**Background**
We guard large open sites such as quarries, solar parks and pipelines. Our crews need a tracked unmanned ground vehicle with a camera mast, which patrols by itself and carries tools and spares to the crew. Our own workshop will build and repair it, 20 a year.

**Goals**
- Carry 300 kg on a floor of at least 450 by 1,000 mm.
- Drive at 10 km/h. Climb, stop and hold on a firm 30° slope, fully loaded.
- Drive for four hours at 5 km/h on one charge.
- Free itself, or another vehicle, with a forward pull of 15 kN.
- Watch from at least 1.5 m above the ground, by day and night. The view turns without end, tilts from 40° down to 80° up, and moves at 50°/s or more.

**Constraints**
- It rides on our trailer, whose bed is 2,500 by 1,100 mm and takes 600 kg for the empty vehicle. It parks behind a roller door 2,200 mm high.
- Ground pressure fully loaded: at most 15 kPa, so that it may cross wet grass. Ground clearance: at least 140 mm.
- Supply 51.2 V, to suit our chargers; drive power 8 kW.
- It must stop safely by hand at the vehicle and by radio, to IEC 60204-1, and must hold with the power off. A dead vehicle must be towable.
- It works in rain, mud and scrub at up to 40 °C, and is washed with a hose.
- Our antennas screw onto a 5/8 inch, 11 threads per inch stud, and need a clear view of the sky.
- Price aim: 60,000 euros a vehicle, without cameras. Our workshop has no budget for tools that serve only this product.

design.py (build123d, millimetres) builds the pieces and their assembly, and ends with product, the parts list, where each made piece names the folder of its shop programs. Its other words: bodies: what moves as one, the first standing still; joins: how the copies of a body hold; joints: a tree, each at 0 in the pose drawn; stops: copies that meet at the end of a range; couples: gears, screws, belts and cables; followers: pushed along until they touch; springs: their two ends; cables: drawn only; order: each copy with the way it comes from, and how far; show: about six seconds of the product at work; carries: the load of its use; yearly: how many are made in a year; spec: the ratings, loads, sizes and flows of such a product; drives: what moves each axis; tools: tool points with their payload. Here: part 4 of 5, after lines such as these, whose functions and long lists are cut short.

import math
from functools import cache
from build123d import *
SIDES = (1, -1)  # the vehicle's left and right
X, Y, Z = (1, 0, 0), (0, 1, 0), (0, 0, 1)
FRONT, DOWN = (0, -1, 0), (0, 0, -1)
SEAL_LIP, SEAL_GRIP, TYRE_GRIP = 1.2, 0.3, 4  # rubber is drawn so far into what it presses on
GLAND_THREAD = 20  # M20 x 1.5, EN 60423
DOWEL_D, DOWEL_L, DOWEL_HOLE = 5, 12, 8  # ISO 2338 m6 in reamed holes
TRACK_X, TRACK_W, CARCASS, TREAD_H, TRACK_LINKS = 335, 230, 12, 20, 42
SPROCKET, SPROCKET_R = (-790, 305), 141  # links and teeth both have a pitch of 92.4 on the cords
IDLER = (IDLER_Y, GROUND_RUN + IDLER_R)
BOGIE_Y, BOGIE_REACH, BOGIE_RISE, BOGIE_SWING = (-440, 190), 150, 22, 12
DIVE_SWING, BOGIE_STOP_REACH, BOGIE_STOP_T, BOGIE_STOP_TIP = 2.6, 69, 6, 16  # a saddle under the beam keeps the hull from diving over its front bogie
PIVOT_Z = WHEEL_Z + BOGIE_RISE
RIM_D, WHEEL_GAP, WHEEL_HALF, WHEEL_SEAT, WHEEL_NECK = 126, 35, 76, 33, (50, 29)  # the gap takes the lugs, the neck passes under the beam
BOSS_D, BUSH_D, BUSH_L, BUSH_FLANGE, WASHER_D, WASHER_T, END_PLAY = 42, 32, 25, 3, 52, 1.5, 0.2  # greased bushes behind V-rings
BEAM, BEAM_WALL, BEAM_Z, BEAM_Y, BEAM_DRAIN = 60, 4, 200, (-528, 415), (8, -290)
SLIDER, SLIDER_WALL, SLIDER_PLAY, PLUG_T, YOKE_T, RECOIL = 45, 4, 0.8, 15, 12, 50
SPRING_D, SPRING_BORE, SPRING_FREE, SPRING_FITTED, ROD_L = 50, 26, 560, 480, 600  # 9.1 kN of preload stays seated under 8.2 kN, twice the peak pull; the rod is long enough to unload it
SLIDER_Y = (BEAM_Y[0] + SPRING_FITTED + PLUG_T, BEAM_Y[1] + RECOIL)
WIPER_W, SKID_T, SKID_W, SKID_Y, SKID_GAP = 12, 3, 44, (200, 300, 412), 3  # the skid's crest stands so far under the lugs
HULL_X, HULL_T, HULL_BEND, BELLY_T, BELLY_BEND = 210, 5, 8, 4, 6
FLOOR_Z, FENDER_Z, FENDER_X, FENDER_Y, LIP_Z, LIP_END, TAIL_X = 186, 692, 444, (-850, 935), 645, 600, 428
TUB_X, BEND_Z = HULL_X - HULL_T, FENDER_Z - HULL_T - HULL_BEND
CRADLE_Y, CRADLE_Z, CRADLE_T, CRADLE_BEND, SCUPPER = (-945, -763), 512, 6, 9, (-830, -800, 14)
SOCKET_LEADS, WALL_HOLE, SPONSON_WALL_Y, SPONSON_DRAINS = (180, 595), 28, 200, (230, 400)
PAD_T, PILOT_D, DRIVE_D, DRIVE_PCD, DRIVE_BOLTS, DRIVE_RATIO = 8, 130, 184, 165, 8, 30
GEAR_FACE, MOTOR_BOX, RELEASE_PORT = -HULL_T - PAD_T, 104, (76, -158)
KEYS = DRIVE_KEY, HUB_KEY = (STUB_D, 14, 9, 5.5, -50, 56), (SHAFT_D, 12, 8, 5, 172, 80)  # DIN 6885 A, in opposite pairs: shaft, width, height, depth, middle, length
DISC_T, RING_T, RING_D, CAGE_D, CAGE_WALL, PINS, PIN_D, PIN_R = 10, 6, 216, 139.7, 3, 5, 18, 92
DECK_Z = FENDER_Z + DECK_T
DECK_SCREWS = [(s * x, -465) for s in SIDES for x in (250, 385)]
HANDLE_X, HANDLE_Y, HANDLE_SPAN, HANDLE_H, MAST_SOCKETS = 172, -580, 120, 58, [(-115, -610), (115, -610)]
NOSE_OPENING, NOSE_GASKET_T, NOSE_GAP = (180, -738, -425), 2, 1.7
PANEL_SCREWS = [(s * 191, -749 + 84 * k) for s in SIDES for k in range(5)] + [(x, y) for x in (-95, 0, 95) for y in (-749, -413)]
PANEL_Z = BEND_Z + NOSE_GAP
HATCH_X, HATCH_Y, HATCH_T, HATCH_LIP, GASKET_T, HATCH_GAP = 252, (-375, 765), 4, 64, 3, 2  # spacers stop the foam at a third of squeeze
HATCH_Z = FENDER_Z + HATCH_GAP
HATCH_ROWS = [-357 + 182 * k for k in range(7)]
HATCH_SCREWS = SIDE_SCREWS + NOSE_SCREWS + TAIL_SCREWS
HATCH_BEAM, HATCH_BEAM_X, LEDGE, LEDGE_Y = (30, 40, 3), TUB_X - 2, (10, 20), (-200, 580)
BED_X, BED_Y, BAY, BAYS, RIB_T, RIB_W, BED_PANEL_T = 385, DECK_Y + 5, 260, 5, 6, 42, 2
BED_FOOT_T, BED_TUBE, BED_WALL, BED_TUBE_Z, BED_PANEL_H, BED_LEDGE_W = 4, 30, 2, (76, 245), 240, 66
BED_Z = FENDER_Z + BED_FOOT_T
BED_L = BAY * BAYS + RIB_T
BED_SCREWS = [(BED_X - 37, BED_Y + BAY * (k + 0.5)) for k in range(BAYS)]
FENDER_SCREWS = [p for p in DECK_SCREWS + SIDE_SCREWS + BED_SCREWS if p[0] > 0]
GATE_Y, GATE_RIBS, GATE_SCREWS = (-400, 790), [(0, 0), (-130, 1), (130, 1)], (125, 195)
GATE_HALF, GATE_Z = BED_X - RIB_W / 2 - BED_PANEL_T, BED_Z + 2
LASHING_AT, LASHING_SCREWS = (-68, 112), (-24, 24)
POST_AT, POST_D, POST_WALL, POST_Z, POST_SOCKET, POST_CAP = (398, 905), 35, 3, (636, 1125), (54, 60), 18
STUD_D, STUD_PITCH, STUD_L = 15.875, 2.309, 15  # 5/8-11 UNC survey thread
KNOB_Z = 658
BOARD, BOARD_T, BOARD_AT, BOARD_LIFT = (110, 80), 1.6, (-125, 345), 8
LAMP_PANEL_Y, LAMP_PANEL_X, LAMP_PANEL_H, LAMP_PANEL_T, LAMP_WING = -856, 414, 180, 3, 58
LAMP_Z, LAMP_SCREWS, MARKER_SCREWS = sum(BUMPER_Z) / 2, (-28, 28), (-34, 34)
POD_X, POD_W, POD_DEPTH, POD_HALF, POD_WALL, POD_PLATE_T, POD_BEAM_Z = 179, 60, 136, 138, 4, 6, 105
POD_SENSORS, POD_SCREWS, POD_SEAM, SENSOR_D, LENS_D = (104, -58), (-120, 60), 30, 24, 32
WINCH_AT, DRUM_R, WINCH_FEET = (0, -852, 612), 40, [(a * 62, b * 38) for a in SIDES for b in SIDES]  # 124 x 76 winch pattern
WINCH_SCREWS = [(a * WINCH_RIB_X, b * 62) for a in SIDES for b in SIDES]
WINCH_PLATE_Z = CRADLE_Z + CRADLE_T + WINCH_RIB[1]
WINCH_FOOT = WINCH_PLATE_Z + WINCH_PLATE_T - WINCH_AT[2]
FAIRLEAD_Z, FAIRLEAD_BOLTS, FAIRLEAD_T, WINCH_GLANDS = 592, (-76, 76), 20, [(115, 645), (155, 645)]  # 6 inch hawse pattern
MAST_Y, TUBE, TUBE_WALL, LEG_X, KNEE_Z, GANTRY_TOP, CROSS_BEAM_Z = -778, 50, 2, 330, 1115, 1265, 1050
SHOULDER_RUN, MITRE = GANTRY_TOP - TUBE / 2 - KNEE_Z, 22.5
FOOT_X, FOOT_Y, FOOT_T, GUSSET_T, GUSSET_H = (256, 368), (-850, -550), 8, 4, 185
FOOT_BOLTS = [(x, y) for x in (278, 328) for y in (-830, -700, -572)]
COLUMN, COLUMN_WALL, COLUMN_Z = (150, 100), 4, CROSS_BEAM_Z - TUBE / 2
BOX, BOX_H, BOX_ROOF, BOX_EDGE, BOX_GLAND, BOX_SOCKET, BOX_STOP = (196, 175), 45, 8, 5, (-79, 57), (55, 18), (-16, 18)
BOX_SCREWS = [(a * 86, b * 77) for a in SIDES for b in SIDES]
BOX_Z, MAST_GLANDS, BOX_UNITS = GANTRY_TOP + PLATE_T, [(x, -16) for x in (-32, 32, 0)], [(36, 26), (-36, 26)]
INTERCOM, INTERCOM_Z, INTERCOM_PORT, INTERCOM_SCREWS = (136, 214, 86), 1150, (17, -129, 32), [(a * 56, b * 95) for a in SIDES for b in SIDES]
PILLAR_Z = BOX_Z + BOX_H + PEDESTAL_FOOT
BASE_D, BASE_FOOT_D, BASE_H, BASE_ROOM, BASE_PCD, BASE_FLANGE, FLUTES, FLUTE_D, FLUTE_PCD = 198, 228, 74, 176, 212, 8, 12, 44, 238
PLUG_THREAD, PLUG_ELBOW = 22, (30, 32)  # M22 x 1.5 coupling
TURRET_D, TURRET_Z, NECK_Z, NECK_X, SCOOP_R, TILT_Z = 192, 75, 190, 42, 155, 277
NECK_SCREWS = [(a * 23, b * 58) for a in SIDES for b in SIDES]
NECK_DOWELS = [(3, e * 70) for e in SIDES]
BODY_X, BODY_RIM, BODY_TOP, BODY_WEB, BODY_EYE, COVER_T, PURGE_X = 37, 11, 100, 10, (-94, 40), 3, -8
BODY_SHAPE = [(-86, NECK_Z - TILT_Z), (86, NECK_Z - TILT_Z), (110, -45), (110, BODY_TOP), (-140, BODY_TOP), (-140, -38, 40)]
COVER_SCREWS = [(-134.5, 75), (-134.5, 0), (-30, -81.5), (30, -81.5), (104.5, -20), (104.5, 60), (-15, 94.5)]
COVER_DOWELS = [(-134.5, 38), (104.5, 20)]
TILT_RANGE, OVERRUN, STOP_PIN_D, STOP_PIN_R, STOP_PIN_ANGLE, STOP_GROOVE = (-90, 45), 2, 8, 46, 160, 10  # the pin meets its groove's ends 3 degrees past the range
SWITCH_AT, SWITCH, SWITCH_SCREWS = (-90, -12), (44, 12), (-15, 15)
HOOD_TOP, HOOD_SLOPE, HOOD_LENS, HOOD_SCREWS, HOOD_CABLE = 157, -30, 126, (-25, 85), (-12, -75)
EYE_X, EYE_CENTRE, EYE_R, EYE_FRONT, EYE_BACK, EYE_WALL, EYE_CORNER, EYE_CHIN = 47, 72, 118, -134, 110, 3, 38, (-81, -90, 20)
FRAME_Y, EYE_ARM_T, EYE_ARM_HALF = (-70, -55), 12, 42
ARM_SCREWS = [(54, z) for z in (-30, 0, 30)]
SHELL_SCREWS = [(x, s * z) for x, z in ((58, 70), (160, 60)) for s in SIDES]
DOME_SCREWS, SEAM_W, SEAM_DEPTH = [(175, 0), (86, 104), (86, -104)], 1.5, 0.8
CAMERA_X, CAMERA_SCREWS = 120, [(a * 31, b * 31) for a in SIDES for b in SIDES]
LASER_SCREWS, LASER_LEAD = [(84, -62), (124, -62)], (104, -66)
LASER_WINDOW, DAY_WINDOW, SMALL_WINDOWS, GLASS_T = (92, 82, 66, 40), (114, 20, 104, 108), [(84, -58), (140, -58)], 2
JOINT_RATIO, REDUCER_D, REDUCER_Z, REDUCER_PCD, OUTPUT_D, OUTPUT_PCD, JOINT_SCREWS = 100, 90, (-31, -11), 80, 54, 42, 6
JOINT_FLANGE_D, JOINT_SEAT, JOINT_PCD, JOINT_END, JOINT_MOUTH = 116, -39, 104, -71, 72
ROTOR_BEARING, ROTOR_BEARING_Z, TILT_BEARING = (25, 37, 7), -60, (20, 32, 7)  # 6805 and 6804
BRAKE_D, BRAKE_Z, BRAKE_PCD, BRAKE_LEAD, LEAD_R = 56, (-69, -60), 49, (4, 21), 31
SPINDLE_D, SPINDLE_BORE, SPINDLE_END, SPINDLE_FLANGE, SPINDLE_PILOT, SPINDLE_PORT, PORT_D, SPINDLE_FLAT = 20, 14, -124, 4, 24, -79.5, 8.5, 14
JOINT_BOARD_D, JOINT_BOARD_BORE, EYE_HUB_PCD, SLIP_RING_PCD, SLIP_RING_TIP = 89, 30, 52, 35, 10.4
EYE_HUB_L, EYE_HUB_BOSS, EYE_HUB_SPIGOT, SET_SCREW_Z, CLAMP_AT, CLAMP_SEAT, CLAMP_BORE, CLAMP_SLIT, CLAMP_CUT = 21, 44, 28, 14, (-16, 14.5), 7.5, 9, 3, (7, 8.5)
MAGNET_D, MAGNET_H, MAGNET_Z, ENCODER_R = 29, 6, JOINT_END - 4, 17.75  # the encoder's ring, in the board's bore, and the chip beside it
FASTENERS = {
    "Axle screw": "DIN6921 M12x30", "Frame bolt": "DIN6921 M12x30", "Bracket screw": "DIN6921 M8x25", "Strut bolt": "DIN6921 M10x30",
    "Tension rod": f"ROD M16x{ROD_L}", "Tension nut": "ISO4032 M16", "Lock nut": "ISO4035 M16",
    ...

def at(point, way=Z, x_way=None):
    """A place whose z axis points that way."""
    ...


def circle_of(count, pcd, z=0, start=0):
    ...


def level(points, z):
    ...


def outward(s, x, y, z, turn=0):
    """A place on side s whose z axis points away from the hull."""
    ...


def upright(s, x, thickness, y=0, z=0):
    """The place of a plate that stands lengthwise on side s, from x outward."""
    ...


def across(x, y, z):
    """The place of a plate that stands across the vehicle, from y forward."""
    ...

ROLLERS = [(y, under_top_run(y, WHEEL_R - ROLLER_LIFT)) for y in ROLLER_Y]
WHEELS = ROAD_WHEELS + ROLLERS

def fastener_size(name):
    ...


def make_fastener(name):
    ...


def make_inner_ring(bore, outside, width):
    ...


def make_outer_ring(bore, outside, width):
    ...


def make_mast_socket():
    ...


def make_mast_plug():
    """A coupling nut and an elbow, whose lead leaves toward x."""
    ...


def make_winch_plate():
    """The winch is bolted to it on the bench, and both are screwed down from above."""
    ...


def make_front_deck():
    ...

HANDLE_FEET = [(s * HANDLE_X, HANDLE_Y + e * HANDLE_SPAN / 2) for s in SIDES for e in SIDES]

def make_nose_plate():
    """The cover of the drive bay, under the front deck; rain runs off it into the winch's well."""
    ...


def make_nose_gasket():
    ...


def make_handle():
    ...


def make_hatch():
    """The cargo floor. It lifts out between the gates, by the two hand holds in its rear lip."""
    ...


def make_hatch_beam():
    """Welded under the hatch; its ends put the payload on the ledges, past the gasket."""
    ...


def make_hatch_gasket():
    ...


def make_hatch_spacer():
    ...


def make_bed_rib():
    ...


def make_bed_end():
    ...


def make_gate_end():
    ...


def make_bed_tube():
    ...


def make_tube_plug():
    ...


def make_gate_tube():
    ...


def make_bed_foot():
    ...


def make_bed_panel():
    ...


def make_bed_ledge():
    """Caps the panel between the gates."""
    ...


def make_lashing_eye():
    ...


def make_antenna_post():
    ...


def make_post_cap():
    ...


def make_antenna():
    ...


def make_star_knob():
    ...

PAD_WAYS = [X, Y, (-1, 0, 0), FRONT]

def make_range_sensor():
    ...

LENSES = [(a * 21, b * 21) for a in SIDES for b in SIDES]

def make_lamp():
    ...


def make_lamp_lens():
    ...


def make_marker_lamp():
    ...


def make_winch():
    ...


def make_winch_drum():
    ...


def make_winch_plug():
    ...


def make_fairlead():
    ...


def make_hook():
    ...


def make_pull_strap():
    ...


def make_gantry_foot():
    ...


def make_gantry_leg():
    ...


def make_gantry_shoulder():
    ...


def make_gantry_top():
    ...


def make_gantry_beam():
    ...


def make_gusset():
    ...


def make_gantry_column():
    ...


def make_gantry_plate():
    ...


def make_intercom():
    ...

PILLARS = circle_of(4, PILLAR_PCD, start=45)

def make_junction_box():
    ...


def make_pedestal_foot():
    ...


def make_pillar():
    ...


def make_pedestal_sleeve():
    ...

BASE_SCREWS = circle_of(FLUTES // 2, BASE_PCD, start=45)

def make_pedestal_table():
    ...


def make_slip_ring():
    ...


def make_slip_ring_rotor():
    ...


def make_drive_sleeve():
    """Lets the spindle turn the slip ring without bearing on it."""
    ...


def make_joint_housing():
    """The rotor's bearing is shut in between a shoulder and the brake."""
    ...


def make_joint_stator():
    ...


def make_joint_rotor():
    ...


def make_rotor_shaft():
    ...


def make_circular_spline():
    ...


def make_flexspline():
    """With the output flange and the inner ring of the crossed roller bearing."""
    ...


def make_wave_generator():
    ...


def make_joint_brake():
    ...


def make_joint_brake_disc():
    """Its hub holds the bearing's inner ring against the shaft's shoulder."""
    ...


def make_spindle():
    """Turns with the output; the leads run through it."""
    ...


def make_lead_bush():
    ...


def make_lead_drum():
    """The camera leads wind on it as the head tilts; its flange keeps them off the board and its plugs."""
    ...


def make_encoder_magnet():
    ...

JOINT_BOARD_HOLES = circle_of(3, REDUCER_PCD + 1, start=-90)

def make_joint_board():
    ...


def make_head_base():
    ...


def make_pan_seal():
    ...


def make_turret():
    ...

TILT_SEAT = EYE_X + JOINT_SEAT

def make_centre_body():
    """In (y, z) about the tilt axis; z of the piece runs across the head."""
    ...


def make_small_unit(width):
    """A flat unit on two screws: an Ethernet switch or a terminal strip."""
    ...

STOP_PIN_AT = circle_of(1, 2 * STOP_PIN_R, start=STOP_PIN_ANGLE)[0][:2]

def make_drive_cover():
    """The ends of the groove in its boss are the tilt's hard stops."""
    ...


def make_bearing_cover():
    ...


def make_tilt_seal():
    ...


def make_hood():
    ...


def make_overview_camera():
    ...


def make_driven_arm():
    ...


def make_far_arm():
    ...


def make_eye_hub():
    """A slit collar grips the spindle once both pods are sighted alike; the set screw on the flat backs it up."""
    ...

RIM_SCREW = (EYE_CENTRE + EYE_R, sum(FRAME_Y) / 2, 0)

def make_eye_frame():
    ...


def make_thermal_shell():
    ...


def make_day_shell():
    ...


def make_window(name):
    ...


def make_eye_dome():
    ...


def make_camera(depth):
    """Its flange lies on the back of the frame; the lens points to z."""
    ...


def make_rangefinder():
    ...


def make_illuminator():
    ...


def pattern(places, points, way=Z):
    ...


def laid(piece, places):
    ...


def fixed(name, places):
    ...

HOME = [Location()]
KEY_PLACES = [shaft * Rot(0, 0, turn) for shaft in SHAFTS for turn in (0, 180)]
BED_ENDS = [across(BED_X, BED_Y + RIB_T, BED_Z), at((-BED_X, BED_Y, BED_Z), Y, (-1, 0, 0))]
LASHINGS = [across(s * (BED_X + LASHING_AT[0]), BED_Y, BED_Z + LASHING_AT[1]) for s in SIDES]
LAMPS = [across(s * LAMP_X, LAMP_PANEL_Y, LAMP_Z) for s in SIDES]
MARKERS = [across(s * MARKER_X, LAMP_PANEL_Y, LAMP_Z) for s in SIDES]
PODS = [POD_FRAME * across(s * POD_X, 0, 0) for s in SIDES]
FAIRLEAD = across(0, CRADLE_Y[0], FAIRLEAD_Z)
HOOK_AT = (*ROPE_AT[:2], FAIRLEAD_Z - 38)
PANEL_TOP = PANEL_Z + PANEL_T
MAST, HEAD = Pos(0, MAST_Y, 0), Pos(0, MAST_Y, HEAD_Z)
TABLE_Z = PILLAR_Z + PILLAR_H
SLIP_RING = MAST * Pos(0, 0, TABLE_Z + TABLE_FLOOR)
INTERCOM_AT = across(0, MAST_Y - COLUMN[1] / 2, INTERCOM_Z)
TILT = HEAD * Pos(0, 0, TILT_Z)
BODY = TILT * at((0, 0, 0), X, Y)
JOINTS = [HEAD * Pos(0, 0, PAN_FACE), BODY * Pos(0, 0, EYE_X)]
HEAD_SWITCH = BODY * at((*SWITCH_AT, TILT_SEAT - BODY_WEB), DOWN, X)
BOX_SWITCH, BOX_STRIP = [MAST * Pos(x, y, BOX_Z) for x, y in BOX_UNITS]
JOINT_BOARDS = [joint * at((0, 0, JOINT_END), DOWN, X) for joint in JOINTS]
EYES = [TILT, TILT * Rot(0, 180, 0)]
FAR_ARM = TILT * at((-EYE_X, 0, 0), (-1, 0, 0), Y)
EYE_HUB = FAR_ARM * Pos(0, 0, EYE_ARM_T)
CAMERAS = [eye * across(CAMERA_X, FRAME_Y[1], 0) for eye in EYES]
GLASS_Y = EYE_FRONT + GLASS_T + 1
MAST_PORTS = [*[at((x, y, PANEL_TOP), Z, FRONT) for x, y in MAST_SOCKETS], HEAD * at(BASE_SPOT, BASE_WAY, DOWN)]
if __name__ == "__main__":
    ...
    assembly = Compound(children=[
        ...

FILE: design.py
        *fixed("Pod screw", pattern(PODS, [(0, v, -POD_PLATE_T) for v in POD_SCREWS], DOWN)),  # Pod screw
        *laid(make_range_sensor(), pattern(PODS, [(0, v, POD_DEPTH - 6) for v in POD_SENSORS])),  # Range sensor
        *laid(make_lamp(), LAMPS),  # Lamp
        *laid(make_lamp_lens(), pattern(LAMPS, level(LENSES, 40))),  # Lamp lens
        *laid(make_marker_lamp(), MARKERS),  # Marker lamp
        *fixed("Lamp screw", pattern(LAMPS, [(0, v, -LAMP_PANEL_T) for v in LAMP_SCREWS], DOWN) + pattern(MARKERS, [(0, v, -LAMP_PANEL_T) for v in MARKER_SCREWS], DOWN)),  # Lamp screw
        Pos(WINCH_AT) * make_winch(),  # Winch-1
        Pos(WINCH_AT) * make_winch_drum(),  # Winch drum-1
        Pos(WINCH_AT) * make_winch_plug(),  # Winch plug-1
        Pos(0, WINCH_AT[1], WINCH_PLATE_Z) * make_winch_plate(),  # Winch plate-1
        *fixed("Winch bolt", [at((x, WINCH_AT[1] + y, WINCH_PLATE_Z), DOWN) for x, y in WINCH_FEET]),  # Winch bolt
        *fixed("Winch plate screw", pattern([Pos(WINCH_AT)], level(WINCH_SCREWS, WINCH_FOOT))),  # Winch plate screw
        FAIRLEAD * make_fairlead(),  # Fairlead-1
        *fixed("Fairlead bolt", pattern([FAIRLEAD], [(x, 0, FAIRLEAD_T - 10) for x in FAIRLEAD_BOLTS])),  # Fairlead bolt
        *fixed("Fairlead nut", pattern([FAIRLEAD], [(x, 0, -CRADLE_T) for x in FAIRLEAD_BOLTS], DOWN)),  # Fairlead nut
        Pos(HOOK_AT) * make_hook(),  # Hook-1
        Pos(HOOK_AT) * make_pull_strap(),  # Pull strap-1

        Pos(0, 0, FENDER_Z) * make_front_deck(),  # Front deck-1
        *fixed("Deck screw", pattern(HOME, level(DECK_SCREWS, DECK_Z))),  # Deck screw
        Pos(0, 0, BEND_Z + (NOSE_GAP - NOSE_GASKET_T) / 2) * make_nose_gasket(),  # Nose gasket-1
        Pos(0, 0, PANEL_Z) * make_nose_plate(),  # Nose plate-1
        *fixed("Nose screw", pattern(HOME, level(PANEL_SCREWS, PANEL_TOP))),  # Nose screw
        *laid(make_mast_socket(), MAST_PORTS),  # Mast socket
        *laid(make_mast_plug(), MAST_PORTS),  # Mast plug
        *[Pos(s * HANDLE_X, HANDLE_Y, PANEL_TOP) * make_handle() for s in SIDES],  # Handle
        *fixed("Handle screw", pattern(HOME, level(HANDLE_FEET, PANEL_Z), DOWN)),  # Handle screw
        Pos(0, 0, FENDER_Z + (HATCH_GAP - GASKET_T) / 2) * make_hatch_gasket(),  # Hatch gasket-1
        *laid(make_hatch_spacer(), pattern(HOME, level(HATCH_SCREWS, FENDER_Z))),  # Hatch spacer
        Pos(0, 0, HATCH_Z) * make_hatch(),  # Hatch-1
        *[at((-HATCH_BEAM_X, y, HATCH_Z - HATCH_BEAM[1] / 2), X, Y) * make_hatch_beam() for y in HATCH_ROWS[1:-1]],  # Hatch beam
        *fixed("Hatch screw", pattern(HOME, level(HATCH_SCREWS, HATCH_Z + HATCH_T))),  # Hatch screw
        *[Pos(0, 0, FENDER_Z + BED_FOOT_T / 2) * Rot(0, turn, 0) * make_bed_foot() for turn in (0, 180)],  # Bed foot
        *laid(make_bed_end(), BED_ENDS),  # Bed end
        *[across(s * BED_X, BED_Y + RIB_T + BAY * k, BED_Z) * make_bed_rib() for s in SIDES for k in range(1, BAYS + 1)],  # Bed rib
        *[upright(1, x - RIB_T / 2, RIB_T, GATE_Y[gate], GATE_Z) * make_bed_rib() for x, gate in GATE_RIBS],  # Bed rib
        *[at((s * BED_X, BED_Y, BED_Z + z), Y) * make_bed_tube() for s in SIDES for z in BED_TUBE_Z],  # Bed tube
        *[at((s * BED_X, y, BED_Z + z), way) * make_tube_plug() for y, way in ((BED_Y, FRONT), (BED_Y + BED_L, Y)) for s in SIDES for z in BED_TUBE_Z],  # Tube plug
        *[upright(s, GATE_HALF, BED_PANEL_T, BED_Y, BED_Z) * make_bed_panel() for s in SIDES],  # Bed panel
        *[Pos(0, 0, BED_Z + BED_PANEL_H + BED_PANEL_T / 2) * Rot(0, turn, 0) * make_bed_ledge() for turn in (0, 180)],  # Bed ledge
        *fixed("Bed screw", [Pos(s * x, y, BED_Z) for s in SIDES for x, y in BED_SCREWS]),  # Bed screw
        *[upright(s, GATE_HALF - RIB_T, RIB_T, y, GATE_Z) * make_gate_end() for y in GATE_Y for s in SIDES],  # Gate end
        *[at((0, y, GATE_Z + z), X) * make_gate_tube() for y in GATE_Y for z in BED_TUBE_Z],  # Gate tube
        *fixed("Gate screw", [outward(s, GATE_HALF + BED_PANEL_T, y, GATE_Z + z) for s in SIDES for y in GATE_Y for z in GATE_SCREWS]),  # Gate screw
        *fixed("Bed nut", pattern(LASHINGS, [(0, v, -RIB_T) for v in LASHING_SCREWS], DOWN) + [outward(-s, RIB_T - GATE_HALF, y, GATE_Z + z) for y in GATE_Y for s in SIDES for z in GATE_SCREWS]),  # Bed nut
        *laid(make_lashing_eye(), LASHINGS),  # Lashing eye
        *fixed("Lashing screw", pattern(LASHINGS, [(0, v, 4) for v in LASHING_SCREWS])),  # Lashing screw
        *[Pos(s * POST_AT[0], POST_AT[1], POST_Z[0]) * make_antenna_post() for s in SIDES],  # Antenna post
        *[Pos(s * POST_AT[0], POST_AT[1], POST_Z[1]) * make_post_cap() for s in SIDES],  # Post cap
        *[Pos(s * POST_AT[0], POST_AT[1], POST_Z[1] + POST_CAP) * make_antenna() for s in SIDES],  # Antenna
        *[outward(s, POST_AT[0] + POST_D / 2, POST_AT[1], KNOB_Z) * make_star_knob() for s in SIDES],  # Star knob

        *[Pos(s * sum(FOOT_X) / 2, 0, DECK_Z + (s < 0) * FOOT_T) * Rot(0, 180 * (s < 0), 0) * make_gantry_foot() for s in SIDES],  # Gantry foot
        *[at((s * LEG_X, MAST_Y, DECK_Z + FOOT_T), Z, (s, 0, 0)) * make_gantry_leg() for s in SIDES],  # Gantry leg
        *[at((s * LEG_X, MAST_Y, KNEE_Z), (-s, 0, 1), (s, 0, 1)) * make_gantry_shoulder() for s in SIDES],  # Gantry shoulder
        *[at((s * (LEG_X - SHOULDER_RUN), MAST_Y, GANTRY_TOP - TUBE / 2), (-s, 0, 0), Z) * make_gantry_top() for s in SIDES],  # Gantry top
        *[outward(s, COLUMN[0] / 2, MAST_Y, CROSS_BEAM_Z) * make_gantry_beam() for s in SIDES],  # Gantry beam
        *[upright(s, LEG_X + TUBE / 2, GUSSET_T, 0, DECK_Z + FOOT_T) * make_gusset() for s in SIDES],  # Gusset
        MAST * Pos(0, 0, COLUMN_Z) * make_gantry_column(),  # Gantry column-1
        MAST * Pos(0, 0, GANTRY_TOP) * make_gantry_plate(),  # Gantry plate-1
        *fixed("Gantry bolt", [Pos(s * x, y, DECK_Z + FOOT_T) for s in SIDES for x, y in FOOT_BOLTS]),  # Gantry bolt
        INTERCOM_AT * make_intercom(),  # Intercom-1
        *fixed("Intercom screw", pattern([INTERCOM_AT], level(INTERCOM_SCREWS, 10))),  # Intercom screw
        MAST * Pos(0, 0, BOX_Z) * make_junction_box(),  # Junction box-1
        *fixed("Box screw", pattern([MAST], level(BOX_SCREWS, BOX_Z + BOX_H))),  # Box screw
        MAST * Pos(0, 0, BOX_Z + BOX_H) * make_pedestal_foot(),  # Pedestal foot-1
        *laid(make_pillar(), pattern([MAST * Pos(0, 0, PILLAR_Z)], PILLARS)),  # Pillar
        *fixed("Pillar bolt", pattern([MAST * Pos(0, 0, BOX_Z + BOX_H - BOX_ROOF)], PILLARS, DOWN)),  # Pillar bolt
        MAST * Pos(0, 0, PILLAR_Z) * make_pedestal_sleeve(),  # Pedestal sleeve-1
        MAST * Pos(0, 0, TABLE_Z) * make_pedestal_table(),  # Pedestal table-1
        *fixed("Table screw", pattern([HEAD * Pos(0, 0, -9)], PILLARS)),  # Table screw
        SLIP_RING * make_slip_ring(),  # Slip ring-1
        SLIP_RING * make_slip_ring_rotor(),  # Slip ring rotor-1
        SLIP_RING * make_drive_sleeve(),  # Drive sleeve-1
        *fixed("Slip ring screw", pattern([SLIP_RING], circle_of(3, SLIP_RING_PCD, 3))),  # Slip ring screw

        *laid(make_joint_housing(), JOINTS),  # Joint housing
        *laid(make_joint_stator(), JOINTS),  # Joint stator
        *laid(make_joint_rotor(), JOINTS),  # Joint rotor
        *laid(make_rotor_shaft(), JOINTS),  # Rotor shaft
        *laid(make_inner_ring(*ROTOR_BEARING), pattern(JOINTS, [(0, 0, ROTOR_BEARING_Z)])),  # Rotor bearing inner
        *laid(make_outer_ring(*ROTOR_BEARING), pattern(JOINTS, [(0, 0, ROTOR_BEARING_Z)])),  # Rotor bearing outer
        *laid(make_circular_spline(), JOINTS),  # Circular spline
        *laid(make_flexspline(), JOINTS),  # Flexspline
        *laid(make_wave_generator(), JOINTS),  # Wave generator
        *fixed("Reducer screw", pattern(JOINTS, circle_of(JOINT_SCREWS, REDUCER_PCD, REDUCER_Z[1] - 4.5))),  # Reducer screw
        *laid(make_joint_brake(), JOINTS),  # Joint brake
        *laid(make_joint_brake_disc(), JOINTS),  # Joint brake disc
        *fixed("Brake screw", pattern(JOINTS, circle_of(3, BRAKE_PCD, BRAKE_Z[0] + 3.5), DOWN)),  # Brake screw
        *laid(make_spindle(), JOINTS),  # Spindle
        *laid(make_encoder_magnet(), JOINTS),  # Encoder magnet
        *laid(make_joint_board(), JOINT_BOARDS),  # Joint board
        *fixed("Joint board screw", pattern([board * Pos(0, 0, BOARD_T) for board in JOINT_BOARDS], JOINT_BOARD_HOLES)),  # Joint board screw
        *fixed("Joint screw", pattern(JOINTS, circle_of(JOINT_SCREWS, JOINT_PCD, REDUCER_Z[0]))),  # Joint screw
        *fixed("Output screw", pattern(JOINTS, circle_of(JOINT_SCREWS, OUTPUT_PCD, EYE_ARM_T))),  # Output screw

        HEAD * make_head_base(),  # Head base-1
        *fixed("Base screw", pattern([HEAD * Pos(0, 0, BASE_FLANGE)], BASE_SCREWS)),  # Base screw
        HEAD * make_pan_seal(),  # Pan seal-1
        HEAD * make_turret(),  # Turret-1
        BODY * make_centre_body(),  # Centre body-1
        *fixed("Neck screw", pattern([HEAD], level(NECK_SCREWS, NECK_Z + BODY_RIM))),  # Neck screw
        *fixed("Dowel", pattern([HEAD], level(NECK_DOWELS, NECK_Z - DOWEL_L / 2)) + pattern([BODY], level(COVER_DOWELS, -BODY_X - COVER_T))),  # Dowel
        *laid(make_small_unit(SWITCH[0]), [HEAD_SWITCH, BOX_SWITCH]),  # Head switch
        BOX_STRIP * make_small_unit(24),  # Terminal strip-1
        *fixed("Switch screw", pattern([HEAD_SWITCH, BOX_SWITCH, BOX_STRIP], [(0, v, SWITCH[1]) for v in SWITCH_SCREWS])),  # Switch screw
        BODY * Pos(0, 0, BODY_X) * make_drive_cover(),  # Drive cover-1
        BODY * Pos(0, 0, -BODY_X) * make_bearing_cover(),  # Bearing cover-1
        *fixed("Cover screw", [BODY * at((y, z, s * (BODY_X + COVER_T)), (0, 0, s)) for s in SIDES for y, z in COVER_SCREWS]),  # Cover screw
        BODY * at((0, 0, -BODY_X), DOWN) * make_inner_ring(*TILT_BEARING),  # Tilt bearing inner-1
        BODY * at((0, 0, -BODY_X), DOWN) * make_outer_ring(*TILT_BEARING),  # Tilt bearing outer-1

        JOINTS[1] * at((0, 0, SPINDLE_PORT), X) * make_lead_bush(),  # Lead bush-1
        JOINTS[1] * make_lead_drum(),  # Lead drum-1
        *[JOINTS[1] * Pos(0, 0, -shift) * make_tilt_seal() for shift in (0, EYE_X + BODY_X + COVER_T)],  # Tilt seal
        TILT * make_hood(),  # Hood-1
        *fixed("Hood screw", [TILT * Pos(TILT_SEAT - BODY_WEB / 2, y, BODY_TOP + 8) for y in HOOD_SCREWS]),  # Hood screw
        TILT * across(0, BODY_SHAPE[4][0] + 5, HOOD_LENS) * make_overview_camera(),  # Overview camera-1
        JOINTS[1] * make_driven_arm(),  # Driven arm-1
        *fixed("Stop pin", [JOINTS[1] * Pos(*STOP_PIN_AT, BODY_X + COVER_T + 1 - EYE_X)]),  # Stop pin
        FAR_ARM * make_far_arm(),  # Far arm-1
        EYE_HUB * make_eye_hub(),  # Eye hub-1
        *fixed("Eye hub screw", pattern([EYE_HUB], circle_of(4, EYE_HUB_PCD, 6, 45))),  # Eye hub screw
        *fixed("Set screw", [EYE_HUB * at((SPINDLE_D / 2 + 9, 0, SET_SCREW_Z), X)]),  # Set screw
        *fixed("Clamp screw", [EYE_HUB * at((CLAMP_AT[0], -CLAMP_SEAT, CLAMP_AT[1]), FRONT)]),  # Clamp screw
        *laid(make_eye_frame(), EYES),  # Eye frame
        *fixed("Frame screw", pattern(EYES, [(x, FRAME_Y[0], z) for x, z in ARM_SCREWS], FRONT)),  # Frame screw
        CAMERAS[0] * make_camera(85),  # Day camera-1
        CAMERAS[1] * make_camera(70),  # Thermal camera-1
        *fixed("Camera screw", pattern(CAMERAS, level(CAMERA_SCREWS, -4), DOWN)),  # Camera screw
        TILT * across(0, FRAME_Y[0], 0) * make_illuminator(),  # Illuminator-1
        TILT * across(0, FRAME_Y[0], 0) * make_rangefinder(),  # Rangefinder-1
        *fixed("Laser screw", pattern(EYES, [(x, FRAME_Y[1], z) for x, z in LASER_SCREWS], Y)),  # Laser screw
        TILT * make_day_shell(),  # Day shell-1
        TILT * make_thermal_shell(),  # Thermal shell-1
        *fixed("Shell screw", pattern(EYES, [(x, FRAME_Y[1], z) for x, z in SHELL_SCREWS], Y)),  # Shell screw
        TILT * across(DAY_WINDOW[0], GLASS_Y, DAY_WINDOW[1]) * make_window("Day window"),  # Day window-1
        *[TILT * across(x, GLASS_Y, z) * make_window("Small window") for x, z in SMALL_WINDOWS],  # Small window
        TILT * across(-CAMERA_X, GLASS_Y, 0) * make_window("Thermal window"),  # Thermal window-1
        TILT * across(-LASER_WINDOW[0], GLASS_Y, LASER_WINDOW[1]) * make_window("Laser window"),  # Laser window-1
        *laid(make_eye_dome(), EYES),  # Eye dome
        *fixed("Dome screw", pattern(EYES, [(x, FRAME_Y[1] + 7, z) for x, z in DOME_SCREWS], Y)),  # Dome screw
        *fixed("Rim screw", [*pattern(EYES, [RIM_SCREW], X), TILT * across(PURGE_X, BODY_SHAPE[4][0], 0)]),  # Rim screw
    ])


# Pieces

STEEL, TUBE_STEEL, SHEET_ALU, ALU = "structural steel S355", "mild steel S235", "aluminium 5052-H32", "aluminium 6061-T6"
BLACK, HEAD_GREY, HULL_GREEN, BRIGHT = "#17171a paint", "#2b2c31 paint", "#78826a paint", "zinc steel"
MADE = [
    (SHEET_ALU, HULL_GREEN, "Hull side left, Hull side right, Belly, Bulkhead, Sponson, Sponson wall, Skirt, Post web, Post stay, Nose frame, Drive saddle, Fan bracket"),
    (ALU, HULL_GREEN, "Cross member, Floor beam, Drive pad, Arm backing, Foot backing, Battery rail, Post socket, Hatch ledge, Tow plate, Guard tube"),
    ("aluminium 6063-T6", HULL_GREEN, "Heat sink"),
    (SHEET_ALU, "#b4b8ac paint", "Side rail left, Side rail right, Corner plate"),
    (STEEL, BLACK, "Track beam, Beam end, Skid, Bogie stop, Frame arm, Arm flange, Hanger, Pivot boss, Roller bar, Bracket bar, Roller post, Slider, Slider plug, Yoke, Fork, Sprocket hub"),
    (STEEL, BRIGHT, "Sprocket disc, Sprocket drum, Sprocket ring, Sprocket pin"),
    ("HDPE", "black plastic", "Toothed wheel"),  # of ultra-high molecular weight
    ("acetal (POM)", "white plastic", "Slider pad"),
    (ALU, "aluminium", "Rocker, Roller bracket, Wheel spacer, Idler spacer, Drive strut"),
    ("steel C45", BRIGHT, "Wheel axle, Idler axle, Hub cap"),
    ("steel C45", "blackened steel", "Pivot shaft, Bearing spacer"),
    ("alloy steel 42CrMo4", "blackened steel", "Output shaft"),
    ("stainless steel 303", "stainless steel", "Rotor shaft, Spindle"),
    (TUBE_STEEL, BLACK, "Bumper tube, Lower tube, Lamp panel, Bumper arm, Pod beam, Pod plate, Gantry foot, Gantry leg, Gantry shoulder, Gantry top, Gantry beam, Gusset, Gantry column, Gantry plate"),
    (SHEET_ALU, "#66773c paint", "Front deck"),
    (SHEET_ALU, BLACK, "Winch cradle, Nose plate, Hatch, Bed foot, Bed end, Bed rib, Bed panel, Bed ledge, Gate end"),
    (SHEET_ALU, "aluminium", "Tray"),
    (ALU, BLACK, "Winch rib, Winch plate, Hatch beam, Bed tube, Gate tube, Antenna post, Post cap, Wheel spool, Idler spool, Output housing, Junction box, Pedestal foot, Pillar, Pedestal sleeve, Pedestal table"),
    (ALU, HEAD_GREY, "Head base, Turret, Centre body, Drive cover, Bearing cover, Driven arm, Far arm, Eye frame"),
    (ALU, "aluminium", "Joint housing, Eye hub"),
    ("PA12", HEAD_GREY, "Hood, Day shell, Thermal shell, Eye dome"),
    ("PA12", BLACK, "Buffer pod"),
    ("PA12", "white plastic", "Lead drum"),
    ("rubber EPDM", "black rubber", "Nose gasket"),
    ("foam", "black rubber", "Hatch gasket"),  # closed-cell EPDM
    ("FR4", "green plastic", "Vehicle board, Joint board"),
]
TRACTION = f"traction drive: planetary gearbox {DRIVE_RATIO}:1, 48 V 4 kW PM motor (12 Nm, 32 Nm peak, 6000 rpm), 24 V 16 Nm spring brake with hand release, encoder, IP67"
REDUCER = "strain wave reducer, size 20, 100:1, hollow, with crossed roller bearing"
WINCH = "winch gear motor 48 V 1.2 kW, 15 kN, with drum, load brake and 175 A plug"
JOINT_MOTOR, JOINT_BRAKE = "frameless brushless motor 70 x 14 with Hall sensors, 24 V 60 W, 0.4 Nm, 1 Nm peak", "spring-applied brake 24 V 6 W, 0.6 Nm"
SLIP_RING_NAME, LAMP_NAME, STOP_NAME = "capsule slip ring, 4 x 10 A and Ethernet", "LED cube lamp 12 V 20 W", "emergency stop button 22 mm, 2 NC, 24 V"


def tapped(points, d, pitch, depth, way=Z, male=False):
    return [{"male": male, "d": d, "pitch": pitch, "from": list(p), "to": list(Vector(p) + Vector(way) * depth)} for p in points]


def bought(name, finish, grams, material="steel", threads=()):
    return {"bought": name, "finish": finish, "material": material, "grams": grams, **({"threads": threads} if threads else {})}


def flanged_fastener(name):
    _, d, length = fastener_size(name)
    thread = tapped([(0, 0, 0)], d, {8: 1.25, 10: 1.5, 12: 1.75}[d], length or d, DOWN if length else Z, male=bool(length))
    return bought(f"hexagon flange {'bolt, class 10.9' if length else 'lock nut, class 10'}, {FASTENERS[name]}", BRIGHT, round(make_fastener(name).volume * 7.85e-3), threads=thread)


WALL_THREAD = tapped([(0, 0, 0)], GLAND_THREAD, 1.5, 8, DOWN, True)
PIECES = {name: {"folder": name.lower().replace(" ", "_"), "material": material, "finish": finish} for material, finish, names in MADE for name in names.split(", ")}
PIECES["Post cap"]["threads"] = tapped([(0, 0, POST_CAP + 4)], STUD_D, STUD_PITCH, STUD_L - 4, male=True)
PIECES |= {name: flanged_fastener(name) if size.startswith("DIN") else {"bought": size} for name, size in FASTENERS.items()}
PIECES |= {f"{name} bearing {part}": {"bought": f"BEARING {size}"} for name, size in (("Wheel", 6205), ("Rotor", 6805), ("Tilt", 6804)) for part in ("inner", "outer")}
PIECES |= {
    "Track": bought("rubber track 230 x 92.4 x 42, steel corded, with inner drive lugs", "#2a2a2a rubber", 24000, "rubber NR"),
    "Tyre": bought(f"press-on polyurethane tyre 150 x {RIM_D - TYRE_GRIP} x 41", "black rubber", 280, "TPU"),
    "Bush": bought("flanged bronze bush 25 x 32 x 28 with grease grooves", "bronze", 85, "phosphor bronze"),
    "Thrust washer": bought(f"stainless shim washer 25 x {WASHER_D} x {WASHER_T}", "stainless steel", 19, "stainless steel 304"),
    "Pivot seal": bought(f"V-ring seal {BOSS_D}", "black rubber", 5, "rubber NBR"),
    "Grease nipple": bought("grease nipple DIN 71412 A M6", BRIGHT, 3, threads=tapped([(0, 0, 0)], 6, 1, 5.5, DOWN, True)),
    "Slider wiper": bought(f"oiled felt strip 4 x {WIPER_W}", "grey plastic", 3, "felt"),
    "Pin washer": bought("washer 8.4 x 30 x 3", BRIGHT, 15),
    "Recoil spring": bought(f"compression spring, 12 chrome-silicon wire, {SPRING_D} x {SPRING_FREE} free, 114 N/mm, ends ground; hot coiled, tempered to 2000 MPa, shot-peened and preset", "black paint", 3700, "spring steel"),
    "Gland": bought("cable gland M20 x 1.5, IP68", "nickel", 35, "brass", WALL_THREAD),
    "Vent": bought("membrane vent plug M20 x 1.5, IP68", "nickel", 25, "brass", WALL_THREAD),
    "Drain plug": bought("screw plug M20 x 1.5 with O-ring", "aluminium", 12, "aluminium", WALL_THREAD),
    "Mast socket": bought("circular socket M20 x 1.5, 12 ways for 16 A and Ethernet, IP68", "nickel", 45, "brass", WALL_THREAD + tapped([(0, 0, 5)], PLUG_THREAD, 1.5, 12, male=True)),
    "Mast plug": bought("keyed elbow plug, 12 ways for 16 A and Ethernet, IP68", "black plastic", 45, "PA6", tapped([(0, 0, 7)], PLUG_THREAD, 1.5, 10)),
    "Gearbox": bought(TRACTION, "dark grey paint", 5200, threads=tapped(circle_of(DRIVE_BOLTS, DRIVE_PCD, GEAR_FACE), 10, 1.5, 22, DOWN)),
    "Planet carrier": bought(TRACTION, "steel", 3600),
    "Sun gear": bought(TRACTION, "steel", 46),
    "Traction stator": bought(TRACTION, "aluminium", 6200),
    "Traction rotor": bought(TRACTION, "steel", 3000),
    "Traction brake": bought(TRACTION, "blackened steel", 2300),
    "Traction brake disc": bought(TRACTION, "steel", 200),
    "Traction encoder": bought(TRACTION, "black plastic", 60, "PA6"),
    "Output bearing cone": bought("tapered roller bearing 30208", "steel", 140),
    "Output bearing cup": bought("tapered roller bearing 30208", "steel", 280),
    "Output seal": bought("cassette shaft seal 55 x 80 x 10", "black rubber", 60, "rubber NBR"),
    "Drive key": bought("parallel key DIN 6885 A {1} x {2} x {5}".format(*DRIVE_KEY), "steel", 52),
    "Hub key": bought("parallel key DIN 6885 A {1} x {2} x {5}".format(*HUB_KEY), "steel", 58),
    "Battery": bought("LiFePO4 battery pack 51.2 V 8 kWh, 450 A peak, with BMS protection, thermistors and lifting ears", "#2f4f7f paint", 78000, "aluminium"),
    "Inverter": bought("motor inverter 48 V, 100 A, 200 A peak, CAN, with safe stop 1 and safe torque off inputs and a separately fed brake output", "aluminium", 1900, "aluminium"),
    "Contactor": bought("sealed contactor 500 A, 24 V coil", "black plastic", 430, "PA6"),
    "Fuse": bought("bolt-down fuse in covered holder, 80 V (main 250 A, winch 60 A, charging 60 A, converters 30 A, sockets 60 A)", "dark grey plastic", 140, "PA6"),
    "Minus bar": bought("covered bus bar, 4 studs, 250 A", "black plastic", 150, "PA6"),
    "Fan": bought("axial fan 120 x 120 x 25, 24 V 6 W", "black plastic", 160, "PBT-GF30"),
    "Winch contactor": bought("reversing contactor 48 V 100 A, 12 V coils", "black plastic", 520, "PA6"),
    "Socket relay": bought("sealed contactor 100 A, 12 V coil", "black plastic", 150, "PA6"),
    "Precharge unit": bought("fused precharge controller 48 V, 47 ohm, 24 V enable, with coil output that closes at 90 % of the battery's voltage", "aluminium", 70, "aluminium"),
    "Converter 24 V": bought("DC-DC converter 48 V to 24 V, 400 W, fused", "aluminium", 720, "aluminium"),
    "Converter 12 V": bought("DC-DC converter 48 V to 12 V, 200 W, fused", "aluminium", 650, "aluminium"),
    "Safety relay": bought("two-channel safety relay 24 V, instant and 1.5 s delayed 10 A contacts, with radio stop receiver and two aerial sockets", "yellow plastic", 560, "PA6"),
    "Computer": bought("fanless navigation computer 12 V 35 W with dual GNSS receiver and IMU", "dark grey paint", 1500, "aluminium"),
    "Radio": bought("mesh data radio 12 V 10 W", "black paint", 350, "aluminium"),
    "Network switch": bought("Ethernet switch, 5 ports, 12 V 3 W", "blue paint", 260, "aluminium"),
    "Board spacer": bought("spacer 6 x 3.2 x 8", "white plastic", 0.2, "PA6"),
    "Hatch spacer": bought("spacer 12 x 6.4 x 2", "aluminium", 0.4, "aluminium"),
    "Isolator": bought("battery isolator switch 48 V 300 A, IP67", "red plastic", 260, "PA6"),
    "Stop button": bought(STOP_NAME, "red plastic", 60, "PA6", tapped([(0, 0, 0)], 22, 1.5, 14, DOWN, True)),
    "Stop nut": bought(STOP_NAME, "black plastic", 4, "PA6", tapped([(0, 0, -BELLY_T)], 22, 1.5, 7, DOWN)),
    "Socket": bought("flanged power socket 60 V 60 A with cap, IP67", "nickel", 210, "aluminium"),
    "Charging socket": bought("keyed charging socket 60 V 60 A with pilot pins and cap, IP67", "yellow plastic", 150, "PA6"),
    "Release handle": bought("twist-lock pull handle for two Bowden cables, IP67", "yellow plastic", 180, "PA6"),
    "Range sensor": bought("ultrasonic range sensor 12 V 0.5 W", "#050505 plastic", 25, "PBT-GF30"),
    "Lamp": bought(LAMP_NAME, "black paint", 430, "aluminium", tapped([(0, v, 0) for v in LAMP_SCREWS], 5, 0.8, 12)),
    "Lamp lens": bought(LAMP_NAME, "white plastic", 6, "PC"),
    "Marker lamp": bought("LED marker lamp 12 V 1 W", "#7a1228 plastic", 55, "PC", tapped([(0, v, 0) for v in MARKER_SCREWS], 5, 0.8, 12)),
    "Winch": bought(WINCH, "#2e2e30 paint", 7600, threads=tapped(level(WINCH_FEET, WINCH_FOOT), 8, 1.25, 20)),
    "Winch drum": bought(WINCH, "grey paint", 1400),
    "Winch plug": bought(WINCH, "#e8322c plastic", 220, "PC"),
    "Fairlead": bought("hawse fairlead, 6 inch bolt spacing", "aluminium", 380, "aluminium"),
    "Hook": bought("winch hook with pull strap", BRIGHT, 270),
    "Pull strap": bought("winch hook with pull strap", "#d2263c plastic", 15, "webbing"),
    "Grommet": bought("push-in rubber grommet, 11 hole, 5 bore", "black rubber", 1, "rubber EPDM"),
    "Wall grommet": bought(f"push-in rubber grommet, {WALL_HOLE} hole, 20 bore", "black rubber", 6, "rubber EPDM"),
    "Flange gasket": bought("flat flange gasket 64 x 64 x 1.5, EPDM", "black rubber", 4, "rubber EPDM"),
    "Tube plug": bought("ribbed plug for 30 x 2 tube", "black plastic", 4, "HDPE"),
    "Handle": bought("bow handle 120, M5", "stainless steel", 95, threads=tapped([(0, e * HANDLE_SPAN / 2, 0) for e in SIDES], 5, 0.8, 12)),
    "Lashing eye": bought("lashing eye on plate", "stainless steel", 80),
    "Antenna": bought("three-in-one antenna for GNSS, data radio and radio stop, 5/8-11 mount", "white plastic", 380, "ASA", tapped([(0, 0, 0)], STUD_D, STUD_PITCH, STUD_L + 3)),
    "Star knob": bought("star knob screw M8 x 12", "black plastic", 30, threads=tapped([(0, 0, 0)], 8, 1.25, 12, male=True)),
    "Intercom": bought("network intercom with loudspeaker 24 V 15 W, IP65", "#8b8a82 paint", 1700, "aluminium"),
    "Slip ring": bought(SLIP_RING_NAME, "black plastic", 45, "PC"),
    "Slip ring rotor": bought(SLIP_RING_NAME, "brass", 15, "PC"),
    "Drive sleeve": bought("rubber sleeve 10 x 14.6 x 9", "black rubber", 1, "rubber NBR"),
    "Lead bush": bought("rubber sleeve 6.5 x 8.8 x 6", "black rubber", 0.2, "rubber NBR"),
    "Head switch": bought("embedded Ethernet switch, 5 ports that pass on its supply, 24 V 1 W, with CAN gateway", "black plastic", 25, "PA6"),
    "Terminal strip": bought("terminal strip in two rows, 10 ways, 16 A", "grey plastic", 20, "PA6"),
    "Joint stator": bought(JOINT_MOTOR, "copper", 230),
    "Joint rotor": bought(JOINT_MOTOR, "steel", 65),
    "Circular spline": bought(REDUCER, "blackened steel", 480),
    "Flexspline": bought(REDUCER, "steel", 230, threads=tapped(circle_of(JOINT_SCREWS, OUTPUT_PCD, -SPINDLE_FLANGE), 4, 0.7, 13, DOWN)),
    "Wave generator": bought(REDUCER, "steel", 100),
    "Joint brake": bought(JOINT_BRAKE, "blackened steel", 105),
    "Joint brake disc": bought(JOINT_BRAKE, "steel", 14),
    "Encoder magnet": bought(f"diametral ring magnet {MAGNET_D} x {SPINDLE_D} x {MAGNET_H}, N48H, for an absolute encoder", "nickel", 16),
    "Pan seal": bought("shaft seal DIN 3760 140 x 170 x 12", "black rubber", 130, "rubber NBR"),
    "Tilt seal": bought("V-ring seal 54", "black rubber", 6, "rubber NBR"),
    "Overview camera": bought("sealed wide-angle camera 24 V 3 W", "#0b0b14 plastic", 90, "aluminium"),
    "Day camera": bought("30x zoom network camera 24 V 6 W, with a serial port for its laser", "black paint", 780, "aluminium"),
    "Thermal camera": bought("thermal network camera 24 V 8 W, with a serial port for its laser", "black paint", 900, "aluminium"),
    "Rangefinder": bought("laser rangefinder 24 V 4 W", "dark grey paint", 210, "aluminium", tapped([(-x, -z, 0) for x, z in LASER_SCREWS], 4, 0.7, 10)),
    "Illuminator": bought("infrared illuminator and pointer 24 V 5 W", "dark grey paint", 170, "aluminium", tapped(level(LASER_SCREWS, 0), 4, 0.7, 10)),
    "Day window": bought("coated glass window 104 x 108 x 2", "clear", 53, "glass"),
    "Small window": bought("coated glass window 28 x 2", "clear", 3, "glass"),
    "Thermal window": bought("germanium window 58 x 2", "#0d0d1c plastic", 28, "glass"),
    "Laser window": bought("filter glass window 66 x 40 x 2", "#0f8a66 plastic", 11, "glass"),
}


# Bodies, joints and the order of assembly

def some(name, count=1, k=0):
    """The k-th set of so many copies."""
    return [f"{name}-{k * count + i + 1}" for i in range(count)]


def each(names, k=0):
    """The k-th copy of each of these pieces."""
    return [f"{name}-{k + 1}" for name in names.split(", ")]


def put(names, way=Z, travel=60):
    return {"put": names, "from": list(way), "travel": travel}


def led(names, *moves):
    return {"put": names, "path": [list(move) for move in moves]}


def by_nose(names, *moves):
    """After these moves, up through the opening of the nose frame."""
    return led(names, *moves, (0, 0, 500))


def singly(names, way=Z, travel=60):
    return [put([name], way, travel) for name in names]


def from_both(pair, travel=60):
    return [put([name], (e, 0, 0), travel) for name, e in zip(pair, (-1, 1))]


def group(name, steps, way=Z, travel=60):
    return [{"group": name, "steps": steps}, put([f"@{name}"], way, travel)]


def join(kind, host, names):
    joins.extend([name, host, kind] for name in names)


def hinge(name, on, point, axis=X, **more):
    joints.append({"name": name, "type": "hinge", "on": on, "moves": name, "at": list(point), "axis": list(axis), **more})


bodies, joins, joints, stops, couples, drives, springs, belts, followers = {"hull": ["Belly-1"]}, [], [], [], [], [], [], [], []


def wheel(name, on, point, spool_copy, axle_copy, spacers, k, tyres=()):
    """A spool on its axle, with the k-th pair of wheel bearings."""
    inner, outer = some("Wheel bearing inner", 2, k), some("Wheel bearing outer", 2, k)
    bodies[name] = [spool_copy, *tyres, *outer]
    bodies[on] += [axle_copy, *spacers, *inner]
    hinge(name, on, point)
    join("press", spool_copy, [*outer, *tyres])  # the tyres are pressed on over adhesive
    join("press", axle_copy, inner)
    steps = [put([spool_copy]), *from_both(tyres), put([axle_copy], X, 200), put([inner[0], outer[0]], (-1, 0, 0)), put([inner[1], outer[1]], X), *from_both(spacers)]
    return {"group": name, "steps": steps}


def running_gear(k, s, side):
    """A track frame with its bogies, rollers and idler, built aside."""
    x, out, beam, fork = s * TRACK_X, (s, 0, 0), f"Track beam-{k + 1}", f"{side} fork"
    arms, flanges, bosses, hangers = some("Frame arm", 2, k), some("Arm flange", 2, k), some("Pivot boss", 2, k), some("Hanger", 4, k)
    join("weld", beam, [*arms, *hangers, *each("Beam end, Roller bar, Bracket bar, Skid, Bogie stop", k)])
    join("weld", f"Roller bar-{k + 1}", some("Roller post", 2, k))
    steps = [put([beam]), put(each("Beam end", k), FRONT), put(arms, (-s, 0, 0)), put(flanges, (-s, 0, 0)), put([*hangers, *each("Bogie stop", k)], DOWN), put(bosses, out, 200),
             put(each("Roller bar, Skid", k)), put(each("Bracket bar", k), DOWN), put(some("Roller post", 2, k)), put(some("Grease nipple", 2, k), DOWN, 20)]
    for b in range(2):
        join("weld", arms[b], [flanges[b]])
        join("weld", bosses[b], hangers[2 * b:2 * b + 2])
    for b, (end, y) in enumerate(zip(("front", "rear"), BOGIE_Y)):
        bogie, n = f"{side} {end} bogie", 2 * k + b
        rockers, washers, screws = some("Rocker", 2, n), some("Thrust washer", 2, n), [some("Axle screw", 2, 6 * k + i) for i in (2 * b, 2 * b + 1, 4 + b)]
        low, block = (-BOGIE_SWING, arms[b]) if b else (-DIVE_SWING, f"Bogie stop-{k + 1}")
        bodies[bogie] = [*rockers, *washers, *each("Pivot shaft", n), *sum(screws, [])]
        hinge(bogie, "hull", (x, y, PIVOT_Z), range=[low, BOGIE_SWING], holds_by="load")
        stops.extend({"joint": bogie, "at": angle, "between": [rockers[s < 0], met]} for angle, met in ((low, block), (BOGIE_SWING, arms[b])))
        followers.append({"joint": bogie, "between": [f"Tyre-{2 * (6 * k + 2 * b) + 1}", f"Track-{k + 1}"], "toward": 1})
        join("press", bosses[b], some("Bush", 2, n) + some("Pivot seal", 2, n))
        steps += [*from_both(some("Bush", 2, n)), *from_both(some("Pivot seal", 2, n)), put(each("Pivot shaft", n), out, 210), *from_both(washers)]
        for w in (2 * b, 2 * b + 1):
            m, name = 6 * k + w, f"{side} wheel {w + 1}"
            steps += [wheel(name, bogie, (x, *WHEELS[w]), f"Wheel spool-{m + 1}", f"Wheel axle-{m + 1}", some("Wheel spacer", 2, m), m, some("Tyre", 2, m)), put([f"@{name}"], DOWN, 170)]
            belts.append((name, f"Tyre-{2 * m + 1}", k))
        steps += [*from_both(rockers), *[step for pair in screws for step in from_both(pair, 40)]]
    for r in range(2):
        m, name = 6 * k + 4 + r, f"{side} roller {r + 1}"
        steps += [wheel(name, "hull", (x, *ROLLERS[r]), f"Wheel spool-{m + 1}", f"Wheel axle-{m + 1}", some("Wheel spacer", 2, m), m, some("Tyre", 2, m)), put([f"@{name}"], Z, 170)]
        belts.append((name, f"Tyre-{2 * m + 1}", k))
    bracket_screws = some("Bracket screw", 4, k)
    steps += [*from_both(some("Roller bracket", 2, k)), put(bracket_screws[:2], (-1, 0, 0), 40), put(bracket_screws[2:], X, 40), *[step for r in range(2) for step in from_both(some("Axle screw", 2, 12 + 2 * k + r), 40)]]
    slider, plug, yoke, rod, spring, nut, lock, wiper = each("Slider, Slider plug, Yoke, Tension rod, Recoil spring, Tension nut, Lock nut, Slider wiper", k)
    idler_screws, pads = some("Axle screw", 2, 16 + k), some("Slider pad", 8, k)
    bodies[fork] = [slider, plug, yoke, rod, nut, lock, *some("Fork", 2, k), *idler_screws, *pads]
    joints.append({"name": fork, "type": "slide", "on": "hull", "moves": fork, "at": [x, SLIDER_Y[1], BEAM_Z], "axis": list(FRONT), "range": [0, RECOIL]})
    stops.extend([{"joint": fork, "at": 0, "between": [nut, f"Beam end-{k + 1}"]}, {"joint": fork, "at": RECOIL, "between": [yoke, beam]}])
    springs.append({"copy": spring, "from": ["hull", [x, BEAM_Y[0], BEAM_Z]], "to": [fork, [x, BEAM_Y[0] + SPRING_FITTED, BEAM_Z]]})
    join("weld", slider, [plug, yoke])
    join("weld", plug, [rod])
    join("weld", yoke, some("Fork", 2, k))
    join("press", slider, pads)
    join("glue", beam, [wiper])
    idler = wheel(f"{side} idler", fork, (x, *IDLER), f"Idler spool-{k + 1}", f"Idler axle-{k + 1}", some("Idler spacer", 2, k), 12 + k)
    belts.append((f"{side} idler", f"Idler spool-{k + 1}", k))
    fork_steps = [put([slider]), put([plug], FRONT), put([rod], FRONT), put([yoke], Y), put(some("Fork", 2, k), Y), *[put(pads[2 * i:2 * i + 2], (u, 0, -v), 20) for i, (u, v, _) in enumerate(PAD_WAYS)],
                  idler, put([f"@{side} idler"], Y, 220), *from_both(idler_screws, 40), put([spring], FRONT, ROD_L + 20)]
    steps += [*group(fork, fork_steps, Y, 1200), *singly([nut, lock], FRONT, 110), {"put": [wiper], "in_place": "wound"}]
    return [*group(f"{side} track frame", steps, out, 300), by_nose(some("Frame bolt", 4, 2 * k), (-55 * s, 0, 0), (0, 0, 100), (0, -90, 0)), put(some("Frame bolt", 4, 2 * k + 1), (-s, 0, 0), 45)]


def track_drive(k, s, side):
    """The drive is lowered through the nose frame and slid forward on its saddles; the output unit comes from outside."""
    out, sprocket, rotor = (s, 0, 0), f"{side} sprocket", f"{side} motor"
    cones, cups, keys = some("Output bearing cone", 2, k), some("Output bearing cup", 2, k), some("Drive key", 2, k) + some("Hub key", 2, k)
    housing, shaft, hub, seal = each("Output housing, Output shaft, Sprocket hub, Output seal", k)
    bodies[sprocket] = [shaft, hub, *cones, *keys, *each("Bearing spacer, Planet carrier, Hub cap, Cap screw", k)]
    bodies[rotor] = each("Sun gear, Traction rotor, Traction brake disc", k)
    for name in (sprocket, rotor):
        hinge(name, "hull", (s * TRACK_X, *SPROCKET))
    couples.append({"follows": rotor, "drive": sprocket, "ratio": DRIVE_RATIO, "between": each("Sun gear, Planet carrier", k), "unit": True})
    drives.append({"joint": sprocket, "by": each("Traction stator, Traction rotor", k), "rated": 343, "peak": 600, "speed": 1195, "brake": True})  # the inverter's current limit sets the peak
    join("press", housing, [*cups, seal])
    join("press", shaft, [*cones, *keys])
    join("glue", shaft, each("Planet carrier", k))  # the keys carry the torque; the compound in the bore only stops fretting, and lets the shaft be drawn
    output = [put([shaft]), put([cones[0], cups[0]], out, 260), put(each("Bearing spacer", k), out, 260), put([housing], out, 260), put([cones[1], cups[1]], out, 140), put([seal], out, 120), *[put(keys[i::2], KEY_PLACES[2 * k + i].x_axis.direction, 20) for i in range(2)], put([hub], out, 120), *singly(each("Hub cap, Cap screw", k), out, 40)]
    return [
        by_nose(each("Gearbox, Planet carrier, Sun gear, Traction stator, Traction rotor, Traction brake, Traction brake disc, Traction encoder", k), (-3 * s, 0, 0), (0, 155, 0), (-20 * s, 0, 0)),
        *group(f"{side} output unit", output, out, 340), put(some("Drive bolt", DRIVE_BOLTS, k), out, 60),
    ]


def cage(k, s, side):
    out, inward, (disc, drum, hoop) = (s, 0, 0), (-s, 0, 0), each("Sprocket disc, Sprocket drum, Sprocket ring", k)
    halves, (pins, washers, screws, bolts) = some("Toothed wheel", 2, k), (some(name, PINS, k) for name in ("Sprocket pin", "Pin washer", "Pin screw", "Sprocket bolt"))
    bodies[f"{side} sprocket"] += [disc, drum, hoop, *halves, *pins, *washers, *screws, *bolts]
    for plate in (disc, hoop):
        join("weld", plate, [drum, *pins])
    steps = [put([disc]), put([drum, *pins], inward, 40), put([hoop], inward, 100), *singly(halves, inward, 100), put(washers, inward, 20), put(screws, inward, 30)]
    return [*group(f"{side} cage", steps, out, 230), put(bolts, out, 40)]


def inverter(k, s, side):
    aft_and_up = (0, 110, 0), (0, 0, 260)
    return [led(each("Inverter", k), (-20 * s, 0, 0), *aft_and_up), led(some("Inverter screw", 4, k), (-100 * s, 0, 0), *aft_and_up)]


def joint_module(k, name, on, way, point):
    """Motor, reducer, brake, encoder and driver in one housing."""
    back, rotor = tuple(-v for v in way), f"{name} motor"
    housing, stator, magnets, shaft, inner, outer, wave, flex, disc, spindle, magnet = each("Joint housing, Joint stator, Joint rotor, Rotor shaft, Rotor bearing inner, Rotor bearing outer, Wave generator, Flexspline, Joint brake disc, Spindle, Encoder magnet", k)
    screws = {kind: some(kind, count, k) for kind, count in (("Reducer screw", JOINT_SCREWS), ("Brake screw", 3), ("Joint board screw", 3), ("Joint screw", JOINT_SCREWS))}
    bodies[on] += [housing, stator, outer, *each("Circular spline, Joint brake, Joint board", k), *sum(screws.values(), [])]
    bodies[name] = [flex, spindle, magnet, *some("Output screw", JOINT_SCREWS, k)]
    bodies[rotor] = [shaft, magnets, inner, wave, disc]
    hinge(name, on, point, way, **({"range": list(TILT_RANGE)} if name == "tilt" else {}))
    hinge(rotor, on, point, way)
    couples.append({"follows": rotor, "drive": name, "ratio": -JOINT_RATIO, "between": [wave, flex], "unit": True})
    drives.append({"joint": name, "by": [stator, magnets], "rated": 30, "peak": 75, "speed": 60 if name == "tilt" else 85, "brake": True})
    join("glue", housing, [stator])
    join("glue", shaft, [magnets, disc])
    join("glue", spindle, [magnet])
    join("press", housing, [outer])
    join("press", shaft, [inner, wave])
    steps = [put([housing]), put([stator], way), *group(f"{name} rotor", [put([shaft]), put([magnets], back)], way), put([inner, outer], back),
             put([wave, flex, f"Circular spline-{k + 1}"], way), put(screws["Reducer screw"], way, 40), put([disc, f"Joint brake-{k + 1}"], back), put(screws["Brake screw"], back, 30),
             put([spindle], way, 140), put([magnet], back, 70), put(each("Joint board", k), back, 70), put(screws["Joint board screw"], back, 20)]
    return [*group(f"{name} module", steps, way, 200), put(screws["Joint screw"], way, 50)]


def hull_side(k, s, side):
    plate, out = f"Hull side {side}-1", (s, 0, 0)
    inside, under, outside = [*each("Drive pad", k), *some("Arm backing", 2, k)], each("Foot backing, Post socket, Sponson", k), each("Heat sink, Tow plate", k)
    join("weld", plate, [*inside, *under, *outside, *each("Hatch ledge", k), f"Side rail {side}-1", "Belly-1", "Winch cradle-1", "Cross member-1", "Nose frame-1", *some("Bulkhead", 2)])
    nuts, lip_nuts, socket_nuts = some("Fender nut", len(FENDER_SCREWS), k), some("Fender nut", 2, len(FENDER_SCREWS) + k), some("Hull nut", 4, k)
    join("press", plate, nuts + lip_nuts + each("Wall grommet", k))
    join("press", under[-1], socket_nuts)
    for sheet in each("Skirt, Sponson wall", k):
        join("weld", sheet, [plate, under[-1]])
    join("weld", "Belly-1", inside)
    join("weld", "Guard tube-1", outside[1:])
    for host in (plate, under[1]):
        join("weld", host, each("Post web, Post stay", k))
    join("weld", under[-1], each("Post stay", k))
    for beam, backing in zip(some("Floor beam", 2), inside[1:]):
        join("weld", beam, [backing])
    steps = [put([plate]), put(nuts, DOWN, 20), put(lip_nuts, (-s, 0, 0), 20), put(inside + each("Hatch ledge", k), (-s, 0, 0)), put(outside, out, 20), put(under[:-1], DOWN, 260),
             *group(f"{side} sponson", [put(under[-1:]), put(socket_nuts, Y, 20), put(each("Sponson wall", k), Z, 200)], DOWN, 260), put(each("Post web, Post stay", k), DOWN, 100), put(each("Skirt", k), out), put([f"Side rail {side}-1"], out)]
    return [*group(f"{side} side", steps, out, 100), put([*some("Gland", 2, k), f"Vent-{k + 1}"], out, 40), put(each("Wall grommet", k), (-s, 0, 0), 20)]


def bumper_bolts(k, s, side):
    inward, (low_rear, high_rear, low_front, high_front) = (-30 * s, 0, 0), some("Bumper nut", 4, k)
    return [put(some("Bumper bolt", 4, k), (s, 0, 0), 40), by_nose([low_rear], inward, (-10 * s, 250, 0)), led([high_rear, high_front], inward, (0, 0, 100)), led([low_front], inward, (0, 0, -60))]


def socket(k, s, side):
    return [*[led([name], (0, -60, 0), (200 * s, 0, 0)) for name in each("Flange gasket, Socket", k)], led(some("Socket screw", 4, k), (0, -50, 0), (200 * s, 0, 0))]
